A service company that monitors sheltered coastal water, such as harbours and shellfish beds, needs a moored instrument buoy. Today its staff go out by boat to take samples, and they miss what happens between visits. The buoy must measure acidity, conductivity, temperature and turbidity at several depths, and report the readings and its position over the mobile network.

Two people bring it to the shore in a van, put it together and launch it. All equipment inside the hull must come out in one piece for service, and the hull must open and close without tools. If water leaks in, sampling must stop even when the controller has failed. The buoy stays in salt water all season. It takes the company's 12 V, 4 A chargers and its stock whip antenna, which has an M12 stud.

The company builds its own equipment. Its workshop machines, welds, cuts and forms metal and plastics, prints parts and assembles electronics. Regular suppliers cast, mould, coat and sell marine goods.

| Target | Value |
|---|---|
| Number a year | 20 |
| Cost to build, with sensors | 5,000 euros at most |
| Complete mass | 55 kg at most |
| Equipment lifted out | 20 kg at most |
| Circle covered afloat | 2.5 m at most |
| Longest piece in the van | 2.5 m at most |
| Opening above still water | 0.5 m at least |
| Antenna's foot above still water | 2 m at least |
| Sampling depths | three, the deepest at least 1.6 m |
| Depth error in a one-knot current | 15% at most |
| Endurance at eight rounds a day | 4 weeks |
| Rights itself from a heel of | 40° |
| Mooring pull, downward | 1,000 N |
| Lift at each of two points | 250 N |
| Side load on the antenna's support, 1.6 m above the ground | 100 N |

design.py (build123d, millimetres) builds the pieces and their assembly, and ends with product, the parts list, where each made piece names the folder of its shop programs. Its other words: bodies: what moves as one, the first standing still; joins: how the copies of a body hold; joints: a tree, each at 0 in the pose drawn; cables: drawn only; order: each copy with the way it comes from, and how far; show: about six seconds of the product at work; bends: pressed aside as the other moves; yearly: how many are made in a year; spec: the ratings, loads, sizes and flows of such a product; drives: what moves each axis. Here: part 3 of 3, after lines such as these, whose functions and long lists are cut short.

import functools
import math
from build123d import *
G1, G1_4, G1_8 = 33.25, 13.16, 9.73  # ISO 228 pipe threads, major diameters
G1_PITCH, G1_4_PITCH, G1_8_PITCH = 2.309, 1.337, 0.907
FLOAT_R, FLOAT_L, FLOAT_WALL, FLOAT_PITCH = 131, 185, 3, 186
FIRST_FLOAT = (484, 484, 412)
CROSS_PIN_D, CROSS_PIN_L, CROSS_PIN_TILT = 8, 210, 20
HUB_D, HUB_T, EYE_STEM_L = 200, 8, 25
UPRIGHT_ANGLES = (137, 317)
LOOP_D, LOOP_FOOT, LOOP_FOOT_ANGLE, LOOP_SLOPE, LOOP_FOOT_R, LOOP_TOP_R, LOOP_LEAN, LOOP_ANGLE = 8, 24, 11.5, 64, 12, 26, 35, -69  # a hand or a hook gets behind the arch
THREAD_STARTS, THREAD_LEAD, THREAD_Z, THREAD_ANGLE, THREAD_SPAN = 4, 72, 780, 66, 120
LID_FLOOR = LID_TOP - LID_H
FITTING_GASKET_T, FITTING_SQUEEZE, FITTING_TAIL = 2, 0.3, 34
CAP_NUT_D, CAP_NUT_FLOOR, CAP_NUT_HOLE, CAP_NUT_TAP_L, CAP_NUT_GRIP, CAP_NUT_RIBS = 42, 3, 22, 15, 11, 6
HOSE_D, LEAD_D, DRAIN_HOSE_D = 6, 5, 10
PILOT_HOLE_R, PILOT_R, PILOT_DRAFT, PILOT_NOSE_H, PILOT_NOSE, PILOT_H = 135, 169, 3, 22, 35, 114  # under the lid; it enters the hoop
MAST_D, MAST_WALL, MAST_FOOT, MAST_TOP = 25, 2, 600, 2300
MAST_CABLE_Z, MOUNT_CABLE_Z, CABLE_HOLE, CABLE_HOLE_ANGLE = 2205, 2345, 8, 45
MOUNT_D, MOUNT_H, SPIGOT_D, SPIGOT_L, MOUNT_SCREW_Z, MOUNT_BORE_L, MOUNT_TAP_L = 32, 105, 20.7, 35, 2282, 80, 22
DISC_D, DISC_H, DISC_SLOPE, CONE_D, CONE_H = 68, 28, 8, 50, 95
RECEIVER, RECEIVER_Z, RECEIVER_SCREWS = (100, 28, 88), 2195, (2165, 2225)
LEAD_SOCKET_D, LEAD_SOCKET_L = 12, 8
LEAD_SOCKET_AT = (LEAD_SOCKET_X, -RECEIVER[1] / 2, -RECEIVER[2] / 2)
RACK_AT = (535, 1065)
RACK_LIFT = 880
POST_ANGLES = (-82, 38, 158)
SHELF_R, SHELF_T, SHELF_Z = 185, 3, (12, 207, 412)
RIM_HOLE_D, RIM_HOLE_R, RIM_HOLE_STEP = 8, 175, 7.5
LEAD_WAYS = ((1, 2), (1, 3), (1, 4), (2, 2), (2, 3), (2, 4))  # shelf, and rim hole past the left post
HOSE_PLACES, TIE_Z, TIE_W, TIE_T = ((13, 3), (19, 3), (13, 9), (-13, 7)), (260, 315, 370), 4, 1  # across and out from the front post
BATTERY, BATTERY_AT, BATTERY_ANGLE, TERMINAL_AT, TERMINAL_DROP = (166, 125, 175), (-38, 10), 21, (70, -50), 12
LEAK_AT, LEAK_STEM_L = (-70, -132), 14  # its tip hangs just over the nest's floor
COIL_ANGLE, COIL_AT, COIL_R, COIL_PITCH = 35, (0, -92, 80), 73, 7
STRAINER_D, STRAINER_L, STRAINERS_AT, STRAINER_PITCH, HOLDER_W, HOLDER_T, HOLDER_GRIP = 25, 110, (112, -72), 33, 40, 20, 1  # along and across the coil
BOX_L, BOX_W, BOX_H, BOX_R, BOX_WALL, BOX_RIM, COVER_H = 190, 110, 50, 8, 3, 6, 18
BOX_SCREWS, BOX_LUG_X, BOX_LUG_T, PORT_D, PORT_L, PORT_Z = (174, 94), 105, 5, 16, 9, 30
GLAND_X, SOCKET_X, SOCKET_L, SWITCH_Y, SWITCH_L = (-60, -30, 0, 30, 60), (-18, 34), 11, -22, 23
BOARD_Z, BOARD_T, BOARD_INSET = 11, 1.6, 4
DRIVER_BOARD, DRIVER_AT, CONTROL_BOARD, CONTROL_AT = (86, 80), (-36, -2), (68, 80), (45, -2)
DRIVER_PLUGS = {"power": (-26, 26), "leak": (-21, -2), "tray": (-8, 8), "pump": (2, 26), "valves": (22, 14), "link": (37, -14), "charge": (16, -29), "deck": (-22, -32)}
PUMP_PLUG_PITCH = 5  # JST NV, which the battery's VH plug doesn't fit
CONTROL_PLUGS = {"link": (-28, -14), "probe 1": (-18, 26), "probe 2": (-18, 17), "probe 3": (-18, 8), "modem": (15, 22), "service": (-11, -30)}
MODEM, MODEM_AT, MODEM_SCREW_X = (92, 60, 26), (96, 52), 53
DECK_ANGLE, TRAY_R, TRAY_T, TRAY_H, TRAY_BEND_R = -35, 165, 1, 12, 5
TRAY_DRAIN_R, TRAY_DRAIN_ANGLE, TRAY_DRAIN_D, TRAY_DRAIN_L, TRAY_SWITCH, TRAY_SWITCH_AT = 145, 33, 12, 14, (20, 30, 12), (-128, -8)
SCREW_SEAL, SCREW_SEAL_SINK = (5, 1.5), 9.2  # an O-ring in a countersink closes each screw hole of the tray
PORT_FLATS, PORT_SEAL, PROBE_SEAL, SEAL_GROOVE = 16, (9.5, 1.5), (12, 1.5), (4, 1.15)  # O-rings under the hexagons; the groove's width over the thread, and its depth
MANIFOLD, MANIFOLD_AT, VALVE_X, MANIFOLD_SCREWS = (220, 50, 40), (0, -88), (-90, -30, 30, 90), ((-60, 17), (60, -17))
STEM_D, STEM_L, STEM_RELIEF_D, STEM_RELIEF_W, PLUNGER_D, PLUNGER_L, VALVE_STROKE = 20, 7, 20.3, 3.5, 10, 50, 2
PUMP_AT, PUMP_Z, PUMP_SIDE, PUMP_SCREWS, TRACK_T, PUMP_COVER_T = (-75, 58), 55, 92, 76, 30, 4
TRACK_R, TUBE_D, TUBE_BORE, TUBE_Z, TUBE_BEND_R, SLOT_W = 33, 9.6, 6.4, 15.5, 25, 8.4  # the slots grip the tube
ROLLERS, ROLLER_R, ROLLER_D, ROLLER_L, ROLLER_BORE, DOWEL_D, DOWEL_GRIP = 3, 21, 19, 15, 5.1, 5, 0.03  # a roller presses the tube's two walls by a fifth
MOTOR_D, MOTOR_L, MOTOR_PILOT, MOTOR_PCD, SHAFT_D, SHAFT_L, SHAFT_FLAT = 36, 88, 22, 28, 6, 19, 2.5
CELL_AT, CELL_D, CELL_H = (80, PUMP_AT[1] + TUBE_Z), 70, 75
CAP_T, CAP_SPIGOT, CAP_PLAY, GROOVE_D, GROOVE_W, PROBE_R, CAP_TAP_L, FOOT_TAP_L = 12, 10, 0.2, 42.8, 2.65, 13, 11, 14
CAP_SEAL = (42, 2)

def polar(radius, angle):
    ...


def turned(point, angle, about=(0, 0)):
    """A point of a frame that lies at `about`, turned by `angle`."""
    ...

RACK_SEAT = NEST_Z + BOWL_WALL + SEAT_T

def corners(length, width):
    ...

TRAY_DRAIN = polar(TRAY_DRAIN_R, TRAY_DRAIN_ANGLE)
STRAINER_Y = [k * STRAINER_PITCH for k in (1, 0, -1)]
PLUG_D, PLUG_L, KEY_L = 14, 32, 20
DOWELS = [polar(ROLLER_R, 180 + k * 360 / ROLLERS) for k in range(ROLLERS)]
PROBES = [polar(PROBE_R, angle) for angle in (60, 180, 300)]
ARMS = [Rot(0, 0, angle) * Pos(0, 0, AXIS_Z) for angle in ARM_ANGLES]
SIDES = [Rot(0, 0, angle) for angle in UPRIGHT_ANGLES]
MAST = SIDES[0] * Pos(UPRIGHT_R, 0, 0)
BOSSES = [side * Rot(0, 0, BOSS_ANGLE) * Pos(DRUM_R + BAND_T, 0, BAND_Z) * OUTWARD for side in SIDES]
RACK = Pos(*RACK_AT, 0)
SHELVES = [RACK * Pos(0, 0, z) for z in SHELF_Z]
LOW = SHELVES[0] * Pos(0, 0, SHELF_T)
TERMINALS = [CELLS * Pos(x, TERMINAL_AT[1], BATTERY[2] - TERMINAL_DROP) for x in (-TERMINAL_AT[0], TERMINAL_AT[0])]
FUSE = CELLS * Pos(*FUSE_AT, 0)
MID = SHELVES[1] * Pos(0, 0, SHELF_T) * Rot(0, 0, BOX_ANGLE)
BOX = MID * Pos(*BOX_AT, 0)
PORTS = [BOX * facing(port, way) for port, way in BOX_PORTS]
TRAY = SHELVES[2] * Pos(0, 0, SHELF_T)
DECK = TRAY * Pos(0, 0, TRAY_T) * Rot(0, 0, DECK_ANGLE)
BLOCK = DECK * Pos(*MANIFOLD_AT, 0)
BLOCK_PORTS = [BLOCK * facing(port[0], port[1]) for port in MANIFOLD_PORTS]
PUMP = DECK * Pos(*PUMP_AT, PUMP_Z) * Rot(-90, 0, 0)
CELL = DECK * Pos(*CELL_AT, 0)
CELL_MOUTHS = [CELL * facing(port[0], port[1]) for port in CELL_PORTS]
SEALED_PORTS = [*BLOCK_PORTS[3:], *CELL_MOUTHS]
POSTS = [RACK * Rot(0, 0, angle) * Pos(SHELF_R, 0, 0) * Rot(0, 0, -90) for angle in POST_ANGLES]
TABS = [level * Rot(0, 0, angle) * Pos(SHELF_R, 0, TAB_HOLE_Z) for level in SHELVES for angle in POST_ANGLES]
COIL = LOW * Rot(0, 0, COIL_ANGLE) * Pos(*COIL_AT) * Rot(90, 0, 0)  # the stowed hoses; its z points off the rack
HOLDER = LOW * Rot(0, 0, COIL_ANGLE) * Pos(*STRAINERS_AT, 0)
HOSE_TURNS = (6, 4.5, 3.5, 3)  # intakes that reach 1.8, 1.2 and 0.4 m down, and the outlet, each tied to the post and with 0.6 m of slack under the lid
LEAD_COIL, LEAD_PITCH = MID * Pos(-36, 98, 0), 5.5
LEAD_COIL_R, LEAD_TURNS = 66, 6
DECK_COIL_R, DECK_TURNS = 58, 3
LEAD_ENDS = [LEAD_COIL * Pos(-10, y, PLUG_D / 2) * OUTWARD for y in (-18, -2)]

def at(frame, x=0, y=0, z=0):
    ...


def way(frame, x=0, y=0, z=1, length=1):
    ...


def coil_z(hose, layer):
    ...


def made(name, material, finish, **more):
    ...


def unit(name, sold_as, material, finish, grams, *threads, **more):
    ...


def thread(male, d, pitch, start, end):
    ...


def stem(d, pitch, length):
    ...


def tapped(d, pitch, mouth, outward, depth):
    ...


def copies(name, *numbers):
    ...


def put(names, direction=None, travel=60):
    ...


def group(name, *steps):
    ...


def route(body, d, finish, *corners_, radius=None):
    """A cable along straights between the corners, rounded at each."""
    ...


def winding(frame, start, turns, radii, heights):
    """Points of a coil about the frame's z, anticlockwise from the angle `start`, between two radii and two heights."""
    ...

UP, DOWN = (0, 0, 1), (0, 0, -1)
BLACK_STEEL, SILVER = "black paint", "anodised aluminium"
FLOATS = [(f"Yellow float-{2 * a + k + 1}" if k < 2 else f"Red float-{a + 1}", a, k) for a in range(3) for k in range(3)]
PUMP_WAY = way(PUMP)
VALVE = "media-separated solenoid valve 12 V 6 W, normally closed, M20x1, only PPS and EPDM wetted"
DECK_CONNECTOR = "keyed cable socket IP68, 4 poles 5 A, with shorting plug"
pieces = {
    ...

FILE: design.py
    **made("Mast", "aluminium 6063-T6", SILVER),
    **made("Antenna mount", "aluminium 6061-T6", "#4a4e55 anodised aluminium"),
    **made("Antenna base", "aluminium 6061-T6", SILVER),
    **made("Post", "aluminium 6063-T6", "aluminium"),
    **{k: v for name in ("Hoop", "Bottom shelf", "Middle shelf", "Top shelf", "Battery strap", "Drip tray", "Pump bracket", "Rotor cheek") for k, v in made(name, "aluminium 5052-H32", "aluminium").items()},
    **made("Control box", "PA12", "#c4ccd2 plastic"),
    **made("Box cover", "PA12", "#c4ccd2 plastic"),
    **made("Driver board", "FR4", "green"),
    **made("Control board", "FR4", "green"),
    **made("Manifold", "acetal (POM)", "black plastic"),
    **made("Pump track", "acetal (POM)", "#8f9aa6 plastic"),
    **made("Pump cover", "acrylic", "clear"),
    **made("Pump rotor", "aluminium 6061-T6", "aluminium"),
    **made("Pump roller", "acetal (POM)", "white plastic"),
    **made("Flow cell", "acetal (POM)", "black plastic"),
    **made("Cell cap", "acetal (POM)", "white plastic"),
    **unit("Straight fitting", "tank connector G1, straight", "PVC", "white plastic", 90, stem(G1, G1_PITCH, FITTING_TAIL)),
    **unit("Elbow fitting", "tank connector G1, 90 degree elbow", "PVC", "white plastic", 140, stem(G1, G1_PITCH, FITTING_TAIL)),
    **unit("Back nut", "flanged back nut G1", "PVC", "white plastic", 14, tapped(G1, G1_PITCH, (0, 0, 12), UP, 12)),
    **unit("Lead seal", "flanged slit sealing insert for a G1 cap nut, 3 x 5", "rubber EPDM", "black rubber", 13),
    **unit("Hose seal", "flanged slit sealing insert for a G1 cap nut, 4 x 6", "rubber EPDM", "black rubber", 12),
    **unit("Cap nut", "ribbed gland cap nut G1", "PVC", "white plastic", 24, tapped(G1, G1_PITCH, (0, 0, 0), UP, CAP_NUT_TAP_L)),
    **unit("Vent", "membrane vent IP68 on a 5 mm stem", "PP", "white plastic", 2),
    **unit("Anode", "zinc disc anode 60 x 18", "zinc", "zinc", 340),
    **unit("Hose grip", "grommet for a 10 mm hole that grips 6 mm hose", "rubber EPDM", "black rubber", 0.6),
    **unit("Hose tie", "cable tie 4 mm", "PA6", "white plastic", 1, flexible=True),
    **unit("Cable bush", "push-in cable bush for an 8 mm hole, 4 mm bore", "rubber EPDM", "black rubber", 0.3),
    **unit("Tube plug", "ribbed domed tube plug for a 20 mm tube, 12 mm bore", "HDPE", "black plastic", 4),
    **unit("Mooring eye", "eye bolt M12x25, A4", "stainless steel 316", "stainless steel", 170, stem(12, 1.75, EYE_STEM_L)),
    **unit("Stop pin", "spring pin ISO 8752 4x30, A4", "stainless steel 316", "stainless steel", 2),
    **unit("Antenna", "marine GSM whip antenna, M12 stud", "PA6", "black plastic", 180, thread(True, 12, 1.75, (0, 0, -10), (0, 0, -DISC_H - 16))),
    **unit("Receiver", "GPS receiver IP67, 12 V 0.5 W, with antenna feed-through", "ASA", "#b9bfbd plastic", 220, tapped(LEAD_SOCKET_D, 1, LEAD_SOCKET_AT, DOWN, LEAD_SOCKET_L + 2),
           *(tapped(5, 0.8, (0, 0, z - RECEIVER_Z), (0, 1, 0), 12) for z in RECEIVER_SCREWS)),
    **unit("Lead socket", "keyed panel socket M12 IP68, coax and 4 poles, with its face seal", "PA6", "black plastic", 12, stem(LEAD_SOCKET_D, 1, LEAD_SOCKET_L)),
    **unit("Lead plug", "keyed plug IP68, coax and 4 poles", "PA6", "black plastic", 18),
    **unit("Deck socket", DECK_CONNECTOR, "PA6", "black plastic", 16),
    **unit("Key plug", DECK_CONNECTOR, "PA6", "red plastic", 8),
    **unit("Battery", "sealed lead-acid battery 12 V 28 Ah", "ABS", "#202226 plastic", 9300,
           *(tapped(5, 0.8, (x, TERMINAL_AT[1], BATTERY[2] - TERMINAL_DROP), UP, 12) for x in (-TERMINAL_AT[0], TERMINAL_AT[0]))),
    **unit("Battery belt", "hook-and-loop strap 45 mm", "webbing", "#9aa0a6 webbing", 20, flexible=True),
    **unit("Ring terminal", "crimp ring terminal M5, 2.5 mm2", "copper", "tinned copper", 2),
    **unit("Fuse holder", "sealed blade fuse holder with 10 A fuse", "PA6", "black plastic", 25),
    **unit("Leak switch", "leak switch 12 V 0.5 A, opens when its tip is wet, M8", "PP", "white plastic", 15, stem(8, 1.25, LEAK_STEM_L)),
    **unit("Tray switch", "self-adhesive leak switch 12 V 0.5 A, opens in 1 mm of water", "ABS", "black plastic", 10),
    **unit("Tray drain", "drain fitting M12 for 8 mm bore, with bonded EPDM seal", "PP", "white plastic", 3, stem(TRAY_DRAIN_D, 1.75, TRAY_DRAIN_L)),
    **unit("Strainer", "sinker strainer 25 x 110 with push-in socket for 6 mm hose", "stainless steel 316", "stainless steel", 390),
    **unit("Gland", "cable gland M16 with multi-hole insert, IP68", "PA6", "#8d9296 plastic", 8, stem(PORT_D, 1.5, PORT_L)),
    **unit("Lock nut", "gland lock nut M16x1.5", "PA6", "#8d9296 plastic", 1, tapped(PORT_D, 1.5, (0, 0, 5), UP, 5)),
    **unit("Charge socket", "keyed panel socket M16, 2 poles 10 A, female, with cap", "PA6", "black plastic", 12, stem(PORT_D, 1.5, SOCKET_L)),
    **unit("Panel socket", "keyed panel socket M16, 6 poles 1 A, male, with cap", "PA6", "black plastic", 12, stem(PORT_D, 1.5, SOCKET_L)),
    **unit("Main switch", "latching push switch M16, 12 V 10 A, IP67", "PA6", "black plastic", 14, stem(PORT_D, 1.5, SWITCH_L)),
    **unit("Modem", "GSM/GPRS modem IP67 with GPS port, 12 V 6 W", "ABS", "#6f6fc0 plastic", 130),
    **unit("Grommet", "sleeve grommet for a 30 mm hole", "rubber EPDM", "black rubber", 8),
    **unit("Rim grommet", "grommet for an 8 mm hole, 4 mm bore", "rubber EPDM", "black rubber", 0.4),
    **unit("Drain grommet", "grommet for a 13 mm hole, 10 mm bore", "rubber EPDM", "black rubber", 0.6),

    **unit("Valve coil", VALVE, "PPS-GF40", "black plastic", 130, stem(STEM_D, 1, STEM_L)),
    **unit("Valve plunger", VALVE, "PPS-GF40", "black plastic", 25),
    **unit("Valve diaphragm", VALVE, "rubber EPDM", "black rubber", 0.5),
    **unit("Gallery plug", "sealing plug G1/4 with bonded EPDM seal", "PP", "black plastic", 3, stem(G1_4, G1_4_PITCH, 8)),
    **unit("Air filter", "air inlet filter G1/8", "HDPE", "white plastic", 3, stem(G1_8, G1_8_PITCH, 7)),
    **unit("Hose connector", "push-in connector G1/8 for 6 mm hose", "PP", "black plastic", 5, stem(G1_8, G1_8_PITCH, 7)),
    **unit("Hose barb", "hose barb G1/8 for 6.4 mm bore", "PP", "white plastic", 2, stem(G1_8, G1_8_PITCH, 7)),
    **unit("Tube clip", "ear clip 9 to 11 mm, A4", "stainless steel 316", "stainless steel", 1, flexible=True),
    **unit("Gearmotor", "DC gear motor 36 mm, planetary 27:1, 12 V 18 W", "mild steel S235", "zinc steel", 340, *(tapped(3, 0.5, (*polar(MOTOR_PCD / 2, 45 + 90 * k), 0), UP, 7) for k in range(4))),
    **unit("Motor shaft", "DC gear motor 36 mm, planetary 27:1, 12 V 18 W", "steel C45", "steel", 6),
    **unit("Pump tube", "silicone pump tube 6.4 x 1.6", "silicone", "#b8402c rubber", 22, tube=TUBE_D),
    **unit("Probe", "water probe 5 V with isolated 0 to 4 V output, M12x1.5 (pH, conductivity with temperature, turbidity)", "PVC", "#b8c8d8 plastic", 45, stem(12, 1.5, 14)),
    **{name: {"bought": size, "material": "stainless steel 316", "finish": "stainless steel"} for name, size in {
        "Set screw M6": "ISO4026 M6x8", "Nut M6": "ISO7040 M6", "Nut M8": "ISO4035 M8", "Nut M12": "ISO7040 M12", "Drain nut": "ISO4035 M12", "Dowel": "ISO2338 5x24", "Set screw M4": "ISO4026 M4x6",
        "Tab nut": "CLINCH M5", "Clinch nut M5": "CLINCH M5", "Clinch nut M4": "CLINCH M4", "Post screw": "ISO7380 M5x8",
        **{f"Screw M{size}": f"ISO7380 M{size}" for size in ("3x6", "3x8", "4x8", "5x10", "5x16", "5x35", "8x20")},
        **{f"Screw M{size}": f"ISO4762 M{size}" for size in ("4x20", "4x40", "5x50", "6x25", "6x35")}}.items()},
    "Insert M3": {"bought": "INSERT M3x4"},
    "Insert M4": {"bought": "INSERT M4x6"},
    **{name: {"bought": f"ORING {bore}x{cord}", "material": "rubber EPDM"} for name, (bore, cord) in {"O-ring": CAP_SEAL, "Screw seal": SCREW_SEAL, "Port seal": PORT_SEAL, "Probe seal": PROBE_SEAL}.items()},
}

SHELF_NUTS = (copies("Clinch nut M5", *range(1, 7)) + copies("Clinch nut M4", 1), copies("Clinch nut M5", 7, 8) + copies("Clinch nut M4", 2, 3), copies("Clinch nut M5", *range(9, 13)))

# Welds are MIG on the steel, TIG on the aluminium and hot gas on the HDPE. Screws without a lock nut are set with thread locker.
joins = [
    *([tube, "Hub-1", "weld"] for tube in (*copies("Arm socket", 1, 2, 3), "Spoke-1")),
    *([f"Ring arc-{n}", socket, "weld"] for n in (1, 2, 3) for socket in copies("Arm socket", n, n % 3 + 1)),
    ["Spoke-1", "Ring arc-3", "weld"], ["Upright-1", "Arm socket-2", "weld"], ["Upright-2", "Spoke-1", "weld"], ["Arm tip-1", "Long arm-1", "weld"],
    *([f"Band lug-{n}", f"Upright-{n}", "weld"] for n in (1, 2)), ["Fairlead-1", "Spoke-1", "weld"], *([grip, "Fairlead-1", "snap"] for grip in copies("Hose grip", 1, 2, 3, 4)),
    *([f"Tube plug-{n}", f"Upright-{n}", "press"] for n in (1, 2)),
    *([f"{part}-{n}", f"Half band-{n}", "weld"] for part in ("Band boss", "Lifting loop") for n in (1, 2)),
    *([f"Stop pin-{n}", arm, "press"] for n, arm in enumerate(("Arm-1", "Arm-2", "Long arm-1"), 1)),
    ["Nest-1", "Drum-1", "weld"], ["Seat ring-1", "Nest-1", "press"], ["Lid pilot-1", "Lid-1", "weld"], ["Lid pad-1", "Lid pilot-1", "press"],
    ["Lid gasket-1", "Lid-1", "press"], ["Vent-1", "Lead seal-1", "press"],
    ["Cable bush-1", "Mast-1", "press"], ["Cable bush-2", "Antenna mount-1", "press"],
    *([post, "Hoop-1", "weld"] for post in copies("Post", 1, 2, 3)),
    *([nut, f"{level} shelf-1", "press"] for level, nuts in (
        ("Bottom", copies("Tab nut", 1, 2, 3) + SHELF_NUTS[0]),
        ("Middle", copies("Tab nut", 4, 5, 6) + SHELF_NUTS[1]),
        ("Top", copies("Tab nut", 7, 8, 9) + SHELF_NUTS[2])) for nut in nuts),
    *([nut, "Pump bracket-1", "press"] for nut in copies("Clinch nut M4", 4, 5, 6, 7)),
    *([insert, "Control box-1", "press"] for insert in copies("Insert M3", *range(1, 9)) + copies("Insert M4", 1, 2, 3, 4)),  # knurled and melted in
    *([belt, other, "tie"] for belt in copies("Battery belt", 1, 2) for other in ("Battery-1", "Battery strap-1")),  # closed by hook and loop
    *([dowel, "Pump rotor-1", "press"] for dowel in copies("Dowel", 1, 2, 3)), *([dowel, "Pump bracket-1", "press"] for dowel in copies("Dowel", 4, 5)),
    ["Strap pad-1", "Battery strap-1", "glue"], ["Strainer holder-1", "Bottom shelf-1", "glue"], ["Tray switch-1", "Drip tray-1", "glue"],
    *([strainer, "Strainer holder-1", "press"] for strainer in copies("Strainer", 1, 2, 3)), *([tie, "Post-1", "tie"] for tie in copies("Hose tie", 1, 2, 3)),
    *([clip, "Pump tube-1", "clamp"] for clip in copies("Tube clip", 1, 2)),
    *(["Pump tube-1", barb, "press"] for barb in copies("Hose barb", 1, 2)),
    ["Drain grommet-1", "Bottom shelf-1", "snap"], ["Drain grommet-2", "Middle shelf-1", "snap"],
    ["Grommet-1", "Top shelf-1", "snap"], *([f"Rim grommet-{n}", ("Middle shelf-1", "Top shelf-1")[level - 1], "snap"] for n, (level, _) in enumerate(LEAD_WAYS, 1)),
]


def arm_steps(a):
    out, side, slant = way(ARMS[a], 1, 0, 0), way(ARMS[a], 0, 1, 0), way(ARMS[a], 0, *polar(1, CROSS_PIN_TILT))
    back = [-v for v in out]
    floats = [name for name, arm, _ in FLOATS if arm == a]
    if a < 2:
        steps = [put(f"Arm-{a + 1}"), put(f"Stop pin-{a + 1}", side), *(put(name, out, 720) for name in (f"Float washer-{a + 1}", *floats)),
                 put(f"Cross pin-{a + 1}", slant, CROSS_PIN_L), put(f"Set screw M6-{a + 1}", out)]
    else:
        steps = [put("Long arm-1"), put("Arm tip-1", out), put("Stop pin-3", side), *(put(name, back, 780) for name in ("Float washer-3", *floats[::-1], "Float spacer-1"))]
    return [group(f"arm {a + 1}", *steps), put(f"@arm {a + 1}", out, 200), put(f"Screw M6x35-{a + 1}", side), put(f"Nut M6-{a + 1}", [-v for v in side], 20)]


def each(names, places, travel=40, sign=1):
    """One step a copy, each along the z of its place."""
    return [put(name, way(place, z=sign), travel) for name, place in zip(names, places)]


def shelf_steps(name, level):
    tabs = range(3 * level, 3 * level + 3)
    return [put(f"{name} shelf-1"), *(put(f"Tab nut-{k + 1}", way(TABS[k], -1, 0, 0), 10) for k in tabs), put(SHELF_NUTS[level], DOWN, 10)]


def post_screws(level):
    return [put(f"Post screw-{k + 1}", way(TABS[k], 1, 0, 0), 20) for k in range(3 * level, 3 * level + 3)]


order = [
    put("Hub-1"), put("Spoke-1", UP), put("Ring arc-3", way(SIDES[1], 1, 0, 0)), put("Arm socket-1", way(ARMS[0], 0, 1, 0)), put("Ring arc-1", way(ARMS[0], 0, 1, 0)),
    put("Arm socket-3", way(ARMS[2], 0, -1, 0)), put("Ring arc-2", way(ARMS[2], 0, -1, 0)), put("Arm socket-2", way(ARMS[1], 1, 0, 0), 300),
    put(copies("Upright", 1, 2), UP), *(put(f"Band lug-{n}", way(place, 0, -1, 0)) for n, place in enumerate(BOSSES, 1)), put("Fairlead-1", DOWN),
    put(copies("Tube plug", 1, 2), UP), put(copies("Hose grip", 1, 2, 3, 4), UP), put("Mooring eye-1", DOWN), put("Nut M12-1", UP),
    put("Anode-1", DOWN), put("Screw M6x35-5", DOWN), put("Nut M6-7", UP),
    *(step for a in range(3) for step in arm_steps(a)),
    *(group(f"band {n}", put(f"Half band-{n}"), put(f"Band boss-{n}", way(place), 20), put(f"Lifting loop-{n}", (*polar(1, angle + LOOP_ANGLE), 0)))
      for n, place, angle in zip((1, 2), BOSSES, UPRIGHT_ANGLES)),
    group("hull", put("Drum-1"), put("Nest-1", UP, 750), put("Seat ring-1", UP, 750),
          *(put(f"@band {n}", way(side, 1, 0, 0), 320) for n, side in enumerate(SIDES, 1)),
          *(step for n, side in enumerate(SIDES, 1) for step in (put(f"Screw M6x25-{n}", way(side, 1, 0, 0), 28), put(f"Nut M6-{n + 3}", way(side, -1, 0, 0), 15)))),
    put("@hull", UP, 750), *each(copies("Screw M8x20", 1, 2), BOSSES),
    group("mast", put("Mast-1"), put("Antenna mount-1", UP), put("Screw M5x16-1", way(MAST, 1, 0, 0)), put("Antenna base-1", UP), put("Antenna-1", UP),
          put("Receiver-1", way(MAST, 0, -1, 0)), put(copies("Screw M5x35", 1, 2), way(MAST, 0, 1, 0)), put("Lead socket-1", DOWN),
          put(copies("Cable bush", 1, 2), way(MAST, *polar(1, CABLE_HOLE_ANGLE), 0))),
    put("@mast", UP, 280), put("Screw M6x35-4", way(MAST, 0, 1, 0)), put("Nut M6-6", way(MAST, 0, -1, 0), 20),
    group("lid", put("Lid-1"), put("Lid pilot-1", DOWN), put("Lid pad-1", DOWN, 120), put("Lid gasket-1", DOWN, 140), put(copies("Fitting gasket", 1, 2), UP), put("Straight fitting-1", UP), put("Elbow fitting-1", UP),
          put(copies("Back nut", 1, 2), DOWN, 120), put(["Hose seal-1", "Lead seal-1"], DOWN, 120), put("Vent-1", UP, 120), put(copies("Cap nut", 1, 2), DOWN, 120)),
    {"put": ["@lid"], "path": [[0, 0, THREAD_LEAD], [0, 0, PILOT_H], [0, -600, 0]], "lead": THREAD_LEAD, "at": [0, 0, LID_FLOOR]},
    group("rotor", put("Pump rotor-1"), put(copies("Dowel", 1, 2, 3), PUMP_WAY), put(copies("Pump roller", 1, 2, 3), PUMP_WAY), put("Rotor cheek-1", PUMP_WAY), put("Screw M4x8-4", PUMP_WAY)),
    group("pump", put("Pump bracket-1"), put(copies("Clinch nut M4", 4, 5, 6, 7), way(PUMP, z=-1), 10), put(["Gearmotor-1", "Motor shaft-1"], way(PUMP, z=-1)),
          put(copies("Screw M3x8", 1, 2, 3, 4), PUMP_WAY), put("@rotor", PUMP_WAY), put("Set screw M4-1", way(PUMP, 1, 0, 0)), put(copies("Dowel", 4, 5), PUMP_WAY), put("Pump track-1", PUMP_WAY)),
    group("valves", put("Manifold-1"), *(put([f"Valve {part}-{n}" for part in ("coil", "plunger", "diaphragm")], UP) for n in range(1, 5)), *each(copies("Port seal", 1, 2, 3, 4), SEALED_PORTS),
          *each([*copies("Gallery plug", 1, 2), "Air filter-1", *copies("Hose connector", 1, 2, 3), "Hose barb-1"], BLOCK_PORTS)),
    group("cap", put("Cell cap-1"), put("O-ring-1", DOWN), put(copies("Probe seal", 1, 2, 3), UP), *(put(probe, UP, 100) for probe in copies("Probe", 1, 2, 3))),
    group("cell", put("Flow cell-1"), *each(copies("Port seal", 5, 6), CELL_MOUTHS), *each(["Hose barb-2", "Hose connector-4"], CELL_MOUTHS), put("@cap", UP, 80), put(copies("Screw M4x20", 5, 6, 7), UP)),
    group("top deck", *shelf_steps("Top", 2), put("Drip tray-1", UP), put(["Grommet-1", *copies("Rim grommet", 4, 5, 6), "Tray drain-1", "Tray switch-1"], UP), put("Drain nut-1", DOWN),
          put(copies("Screw seal", *range(1, 7)), UP), put("@valves", UP), put(copies("Screw M5x50", 1, 2), UP), put("@pump", UP), put(copies("Screw M5x10", 7, 8), UP),
          put("@cell", UP), put(copies("Screw M5x16", 6, 7), DOWN),
          {"put": ["Pump tube-1"], "in_place": "threaded"},  # fed round the track while the rotor is turned
          {"put": copies("Tube clip", 1, 2), "in_place": "threaded"},  # slid on with the tube, then pinched
          put("Pump cover-1", PUMP_WAY, 15), put(copies("Screw M4x40", 1, 2, 3, 4), PUMP_WAY, 42)),
    group("box", put("Control box-1"), put(copies("Insert M3", *range(1, 9)), UP), put(copies("Insert M4", 1, 2, 3, 4), UP), put(["Driver board-1", "Control board-1"], UP),
          put(copies("Screw M3x6", *range(1, 9)), UP), *each([*copies("Gland", 1, 2, 3, 4, 5), "Charge socket-1", "Panel socket-1", "Main switch-1"], PORTS),
          *({"put": [nut], "path": [way(port, z=-1, length=tail - BOX_WALL + 0.5), [0, 0, 50]]}
            for nut, port, tail in zip(copies("Lock nut", *range(1, 9)), PORTS, [PORT_L] * 5 + [SOCKET_L] * 2 + [SWITCH_L])),
          put("Box gasket-1", UP), put("Box cover-1", UP), put(copies("Screw M4x20", 1, 2, 3, 4), UP)),
    group("middle deck", *shelf_steps("Middle", 1), put("@box", UP), put(copies("Screw M5x10", 5, 6), UP),
          put([*copies("Rim grommet", 1, 2, 3), "Drain grommet-2"], UP), put("Modem-1", UP), put(copies("Screw M4x8", 2, 3), UP), put("Lead plug-1", UP), put(["Deck socket-1", "Key plug-1"], UP)),
    group("strap", put("Battery strap-1"), put("Strap pad-1", DOWN, 190)),
    group("bottom deck", *shelf_steps("Bottom", 0), put(copies("Battery chock", 1, 2), UP), put(copies("Screw M5x16", 2, 3, 4, 5), UP), put("Battery-1", UP), put("@strap", UP, 190),
          put(copies("Screw M5x10", 1, 2), UP), {"put": copies("Battery belt", 1, 2), "in_place": "wound"}, put("Fuse holder-1", UP), put("Screw M4x8-1", UP),
          put("Leak switch-1", UP), put("Nut M8-1", DOWN), put(copies("Ring terminal", 1, 2), UP), put(copies("Screw M5x10", 3, 4), UP),
          put(["Strainer holder-1", "Drain grommet-1"], UP), put(copies("Strainer", 1, 2, 3), UP)),
    group("rack", put("Hoop-1"), *(put(f"Post-{k + 1}", way(TABS[k], 1, 0, 0)) for k in range(3)),
          put("@top deck", DOWN, 600), *post_screws(2), put("@middle deck", DOWN, 320), *post_screws(1), put("@bottom deck", DOWN, 220), *post_screws(0),
          {"put": copies("Hose tie", 1, 2, 3), "in_place": "tied"}),
    put("@rack", UP),
]


def put_in(name):
    """All copies of a group of the order."""
    names = [n for step in next(g for g in order if g.get("group") == name)["steps"] for n in step["put"]]
    return [copy for n in names for copy in (put_in(n[1:]) if n[0] == "@" else [n])]


moving = {
    "pump rotor": ["Motor shaft-1", "Set screw M4-1", *(n for n in put_in("rotor") if "roller" not in n)],
    **{f"roller {n}": [f"Pump roller-{n}"] for n in (1, 2, 3)},
    **{f"plunger {n}": [f"Valve plunger-{n}"] for n in (1, 2, 3, 4)},
}
bodies = {
    "cradle": ["Hub-1"],
    "lid": put_in("lid"),
    **{f"float {n}": [name] for n, (name, _, _) in enumerate(FLOATS, 1)},
    "rack": [n for n in put_in("rack") if not any(n in some for some in moving.values())],
    **moving,
}
LID_OFF = 11 * 360
joints = [
    {"name": "lid", "type": "screw", "on": "cradle", "moves": "lid", "at": [0, 0, THREAD_Z], "axis": UP, "pitch": THREAD_LEAD, "range": [0, LID_OFF], "comes_out": True,
     "after": {"rack.slide": 0, "rack.turn": 0}},
    *({"name": f"float {n}", "type": "hinge", "on": "cradle", "moves": f"float {n}", "at": at(ARMS[a], FIRST_FLOAT[a] + k * FLOAT_PITCH), "axis": way(ARMS[a], 1, 0, 0)}
      for n, (_, a, k) in enumerate(FLOATS, 1)),
    # No bearing guides the rack: it is switched on, carried over by hand and lowered into the nest
    {"name": "rack", "type": "turn-slide", "on": "cradle", "moves": "rack", "at": [RACK_AT[0] / 2, RACK_AT[1] / 2, 0], "axis": UP, "range": {"slide": [0, RACK_LIFT], "turn": [-180, 0]},
     "loose": True, "after": {"lid": LID_OFF, "rack.slide": RACK_LIFT}},
    {"name": "pump", "type": "hinge", "on": "rack", "moves": "pump rotor", "at": at(PUMP), "axis": way(PUMP, z=-1)},
    *({"name": f"roller {n}", "type": "hinge", "on": "pump rotor", "moves": f"roller {n}", "at": at(PUMP, x, y, TUBE_Z), "axis": PUMP_WAY} for n, (x, y) in enumerate(DOWELS, 1)),
    *({"name": f"valve {n}", "type": "slide", "on": "rack", "moves": f"plunger {n}", "at": at(BLOCK, x, 0, MANIFOLD[2]), "axis": UP, "range": [0, VALVE_STROKE]} for n, x in enumerate(VALVE_X, 1)),
]


def hose(k, port, reach, drop=0):
    """A sampling hose: from its connector down the front post into a flat coil of two layers on the bottom shelf, and an intake on to its strainer."""
    n, back, front = HOSE_TURNS[k], coil_z(k, 0), coil_z(k, 1)
    eye, inward = COIL_R - n * COIL_PITCH, 180 + 360 * n
    turns = [*winding(COIL, 180, n, (COIL_R, eye), (back, back)), *winding(COIL, inward, 0.5, (eye, eye), (back, front))[1:-1], *winding(COIL, inward + 180, n, (eye, COIL_R), (front, front))]
    start, over = [at(port, z=16), at(port, z=reach)], STRAINER_L + 40
    end = [at(COIL, COIL_R, over - COIL_AT[2], front), *(at(HOLDER, 0, STRAINER_Y[k], z) for z in (over, STRAINER_L))] if k < len(STRAINER_Y) else []
    return route("rack", HOSE_D, "white plastic", *start, *(at(POSTS[0], *HOSE_PLACES[k], z) for z in (start[-1][2] - drop, 190)), *turns, *end, radius=21)


def coiled_lead(end, radius, turns, heights, *start):
    """A lead that is stowed in a coil on the middle shelf, its plug lying inside."""
    inner, last = radius - 20, heights[1]
    return route("rack", LEAD_D, "white plastic", *start, *winding(LEAD_COIL, 0, turns, (radius, radius), heights), (at(LEAD_COIL, 0, inner + 8, last), way(MID, -1, 0, 0)),
                 (at(LEAD_COIL, -inner, inner / 2, (last + PLUG_D / 2) / 2), way(MID, 0, -inner, PLUG_D / 2 - last)), (at(end), way(end)), radius=16)


def gland_run(n, dx=0, dz=0):
    """Three points on the way out of the control box through its nth gland."""
    return [at(BOX, GLAND_X[n] + dx, y, PORT_Z + dz) for y in (BOX_W / 2 - PORT_L - 2, BOX_W / 2 + 24, BOX_W / 2 + 44)]


def plug_run(plugs, board_at, name, dx=0, dz=0):
    """From a plug on a board up to the height of the glands."""
    x, y = turned(plugs[name], 0, board_at)
    return [at(BOX, x + dx, y, BOARD_Z + BOARD_T), at(BOX, x + dx, y, PORT_Z + dz)]


def rim_hole(k, z):
    """A place in line with the kth rim hole past the left post."""
    return at(RACK, *polar(RIM_HOLE_R, POST_ANGLES[2] + k * RIM_HOLE_STEP), z)


def riser(n, k, count, dx, dz, height):
    """From a gland up through the grommet to a height over the top shelf."""
    x, y = polar(6, 360 * (k + 4 * (n - 2)) / count)
    return [*gland_run(n, dx, dz), at(BOX, GLAND_X[n] + dx, BOX_W / 2 + 44, 100), at(RACK, x, y, SHELF_Z[2] - 40), at(DECK, *turned((x, y), -DECK_ANGLE), height)]


def supply(k, dx, dz):
    """From the kth rim hole over the middle shelf into the first gland."""
    high = SHELF_Z[1] + SHELF_T + PORT_Z + dz
    return [rim_hole(k, high), at(BOX, -135 - 4 * k, BOX_W / 2 + 44, PORT_Z + dz), *gland_run(0, dx, dz)[::-1]]


driver, control = functools.partial(plug_run, DRIVER_PLUGS, DRIVER_AT), functools.partial(plug_run, CONTROL_PLUGS, CONTROL_AT)
SWITCH_TAIL = SWITCH_L - BOX_L / 2
BATTERY_TOP = SHELF_Z[0] + SHELF_T + BATTERY[2] - TERMINAL_DROP + 3

# Rails
#   12 V battery, 28 Ah: 10 A fuse, main switch, driver board J1 (JST VH, 1.5 mm2).
#   Charging, 4 A: the box's charge socket (J6) or the deck socket (J7), through the 5 A fuse F2 and the closed main switch; no diode lies in the way.
#   12 V logic, 0.7 A at most: through F1 and Q7. Q7 opens when the key plug is pulled from the deck socket, outside the shut hull, and when the battery falls to 11.3 V.
#   12 V drives, 6 A at most: through relay K1, whose coil is fed from the logic rail through both leak switches (J2, J8), so a leak, the key plug or the main switch cuts them.
#   5 V logic, 0.04 A: low-drain regulator U1 on the control board, fed through the link cable.
# Loads
#   Relay K1's coil, 33 mA: Q6 on the driver board.
#   Pump, 1.5 A running and 4 A stalled: Q1 on the driver board, J3 (JST NV, 10 A), red and black 1 mm2 leads up the left post, behind the resettable 2 A fuse F3.
#     The controller reads its current on a shunt: three peaks a turn count the dose, and a stall or a blocked hose stops it.
#   Valves, 0.5 A each: Q2 to Q5, J4, one two-core cable each through the grommet. The first lets air purge the manifold; the others choose a depth.
#   Probes, 5 V 20 mA each: powered in turn by Q1 to Q3 on the control board, J2 to J4, one cable each through the grommet.
#   Modem and GPS receiver, 12 V 0.55 A: switched by Q4 on the control board, J5. At launch the modem's coiled lead is tied up the mast and plugged into the receiver.
# Asleep it draws 2 mA. A round (100 s of pumping, 60 s of sending) takes 70 mAh, so at eight rounds a day the battery lasts a month.
# Hoses and leads lie stowed. At launch they pass through the lid's slit seals and fill their open holes. The hoses go down the bare upright and through the fairlead,
# where their marks set the depths, and take their strainers back: in a current of one knot these hold them within a tenth of their depth.
cables = [
    route("rack", 3, "red plastic", at(TERMINALS[0], 0, -22, 3), at(TERMINALS[0], 0, -40, 3), at(FUSE, 10, 0, 60), at(FUSE, 10, 0, 26)),
    route("rack", 3, "red plastic", at(FUSE, -10, 0, 26), at(FUSE, -10, 0, 60), at(FUSE, -40, 0, 80), rim_hole(2, 140), *supply(2, -2, -1.5),
          at(BOX, GLAND_X[0] - 2, SWITCH_Y + 3, PORT_Z - 1.5), at(BOX, SWITCH_TAIL, SWITCH_Y + 3, PORT_Z), radius=10),
    route("rack", 3, "red plastic", at(BOX, SWITCH_TAIL, SWITCH_Y - 3, PORT_Z), at(BOX, -52, SWITCH_Y - 3, PORT_Z), at(BOX, -52, 0, PORT_Z + 4), *driver("power", -2, 4)[::-1], radius=10),
    route("rack", 3, "black plastic", at(TERMINALS[1], 0, -22, 3), at(TERMINALS[1], 0, -48, 3), at(TERMINALS[0], -50, -48, 3), rim_hole(3, BATTERY_TOP), *supply(3, 2, -1.5),
          *driver("power", 2, -1.5)[::-1], radius=10),
    route("rack", 3, "black plastic", at(LOW, *LEAK_AT, 30), at(LOW, *LEAK_AT, 110), rim_hole(4, 150), *supply(4, 0, 2), *driver("leak", 0, 2)[::-1], radius=10),
    *(route("rack", 2.5, colour, *driver("pump", math.copysign(PUMP_PLUG_PITCH / 2, dx)), *gland_run(1, dx), at(BOX, GLAND_X[1] + dx, BOX_W / 2 + 44, 95), rim_hole(k, 340), rim_hole(k, SHELF_Z[2] + 54),
            at(DECK, -135, -46, 50), at(DECK, PUMP_AT[0] + 3 * dx, -46, 50), at(DECK, PUMP_AT[0] + 3 * dx, PUMP_AT[1] - SHELF_T - MOTOR_L, 50), radius=9)
      for colour, k, dx in (("red plastic", 2, -2), ("black plastic", 3, 2))),
    route("rack", 2.5, "black plastic", *driver("tray", 0, 3), *gland_run(1, 0, 3), at(BOX, GLAND_X[1], BOX_W / 2 + 44, 88), rim_hole(4, 333), rim_hole(4, SHELF_Z[2] + 62),
          at(DECK, *TRAY_SWITCH_AT, 58), at(DECK, *TRAY_SWITCH_AT, TRAY_SWITCH[2]), radius=9),
    *(route("rack", 3.5, "black plastic", *driver("valves", 5 * k - 7.5, dz), *riser(2, k, 7, dx, dz, 108), at(BLOCK, x, 25, 108), at(BLOCK, x, 25, MANIFOLD[2] + 42), radius=12)
      for k, (x, (dx, dz)) in enumerate(zip(VALVE_X, corners(4, 4)))),
    *(route("rack", 3.5, "#7a1c24 plastic", *control(f"probe {k + 1}", 0, dz), *riser(3, k, 7, dx, dz, 142), at(CELL, x, y, 142), at(CELL, x, y, CELL_H + CAP_T + 36), radius=12)
      for k, ((x, y), (dx, dz)) in enumerate(zip(PROBES, (polar(2.4, a) for a in (-90, 30, 150))))),
    route("rack", 4, "black plastic", *control("modem", 0, -2.5), *gland_run(4, 0, -2.5)[:2], at(MID, GLAND_X[4], 6, PORT_Z - 2.5), at(MID, 110, 6, 13), at(MID, 110, MODEM_AT[1] - MODEM[1] / 2, 13), radius=12),
    route("rack", 2, "grey plastic", *driver("link", 0, 6), *control("link", 0, 6)[::-1], radius=7),
    route("rack", 3, "red plastic", *driver("charge"), at(BOX, SOCKET_X[0], SOCKET_L - BOX_W / 2, PORT_Z), radius=9.5),
    route("rack", 3, "grey plastic", *control("service"), at(BOX, SOCKET_X[1], SOCKET_L - BOX_W / 2, PORT_Z), radius=9.5),
    coiled_lead(LEAD_ENDS[0], LEAD_COIL_R, LEAD_TURNS, (3, 3 + LEAD_TURNS * LEAD_PITCH), (at(MID, MODEM_AT[0] - MODEM[0] / 2, 74, 8), way(MID, -1, 0, 0))),
    coiled_lead(LEAD_ENDS[1], DECK_COIL_R, DECK_TURNS, (3 + DECK_TURNS * LEAD_PITCH, 3), *driver("deck", 0, 14), at(BOX, GLAND_X[4], 0, PORT_Z + 14), at(BOX, GLAND_X[4], 30, PORT_Z + 2.5),
                *gland_run(4, 0, 2.5)[1:], at(LEAD_COIL, 42, -48, 48)),
    hose(0, BLOCK_PORTS[3], 52), hose(1, BLOCK_PORTS[4], 45), hose(2, BLOCK_PORTS[5], 38, drop=18),
    hose(3, CELL_MOUTHS[1], 57),  # the outlet ends open, so that nothing fouls it
    route("rack", DRAIN_HOSE_D, "white plastic", at(TRAY, *TRAY_DRAIN, TRAY_T - 2 * TRAY_DRAIN_L), at(SHELVES[0], *TRAY_DRAIN, -4)),  # from the tray past the electrics into the nest
    route("cradle", 4, "black plastic", at(MAST, z=MAST_TOP + MOUNT_H - 16), at(MAST, z=MOUNT_CABLE_Z), at(MAST, *polar(36, CABLE_HOLE_ANGLE), MOUNT_CABLE_Z),
          at(MAST, *polar(36, CABLE_HOLE_ANGLE), MAST_CABLE_Z), at(MAST, *polar(8, CABLE_HOLE_ANGLE), MAST_CABLE_Z), at(MAST, 0, -8, RECEIVER_Z), at(MAST, 0, -MAST_D / 2, RECEIVER_Z), radius=12),
]


def sample(valve, turns):
    """One valve opens, the pump runs on to so many turns, and the valve shuts."""
    rolled = round(360 * turns * (ROLLER_R / (ROLLER_D / 2) + 1))
    return [{"move": {f"valve {valve}": VALVE_STROKE}, "seconds": 0.1},
            {"move": {"pump": 360 * turns, **{f"roller {n}": rolled for n in (1, 2, 3)}}, "seconds": 0.4, "steady": True},
            {"move": {f"valve {valve}": 0}, "seconds": 0.1}]


product = {
    "name": "Drum-hulled monitoring buoy",
    "yearly": 20,
    "pieces": pieces,
    "bodies": bodies,
    "joins": joins,
    "joints": joints,
    "drives": [
        {"joint": "pump", "by": ["Gearmotor-1", "Motor shaft-1"], "rated": 0.5, "peak": 1.5, "speed": 1080, "brake": False},
        *({"joint": f"valve {n}", "by": [f"Valve coil-{n}", f"Valve plunger-{n}"], "rated": 8, "peak": 8, "speed": 40, "brake": False} for n in (1, 2, 3, 4)),
    ],
    "bends": [["Lid pad-1", "Hoop-1"]],
    "cables": cables,
    "order": order,
    "show": [
        *(step for turns, n in enumerate((2, 3, 4, 1), 1) for step in sample(n, turns)),
        {"move": {"lid": LID_OFF, "rack.slide": RACK_LIFT}, "seconds": 1.5},
        {"move": {"rack.turn": -180}, "seconds": 1},
        {"move": {"rack.slide": RACK_SEAT}, "seconds": 1},
        {"move": {"lid": 0, **{f"float {n}": 180 for n in range(1, 10)}}, "seconds": 1.2},
    ],
    "spec": {
        "grams": 44000,
        "volts": 12,
        "flows": [  # intake through a valve to the pump, and from the pump through the cell to the outlet
            *({"of": "water", "bar": 1, "in": at(port, z=10), "out": at(BLOCK_PORTS[6], z=12), "open": {f"valve {n}": VALVE_STROKE}, "shut": {f"valve {n}": 0}, "bore": 3}
              for n, port in enumerate(BLOCK_PORTS[3:6], 2)),
            {"of": "water", "bar": 1, "in": at(CELL_MOUTHS[0], z=12), "out": at(CELL_MOUTHS[1], z=10), "bore": 4},
        ],
        "loads": [{"on": "Mooring eye-1", "newtons": 1000, "way": DOWN}, *({"on": loop, "newtons": 250, "way": UP} for loop in copies("Lifting loop", 1, 2)),
                  {"on": "Mast-1", "newtons": 100, "way": way(MAST, 1, 0, 0), "at": at(MAST, z=1600)}],
    },
}
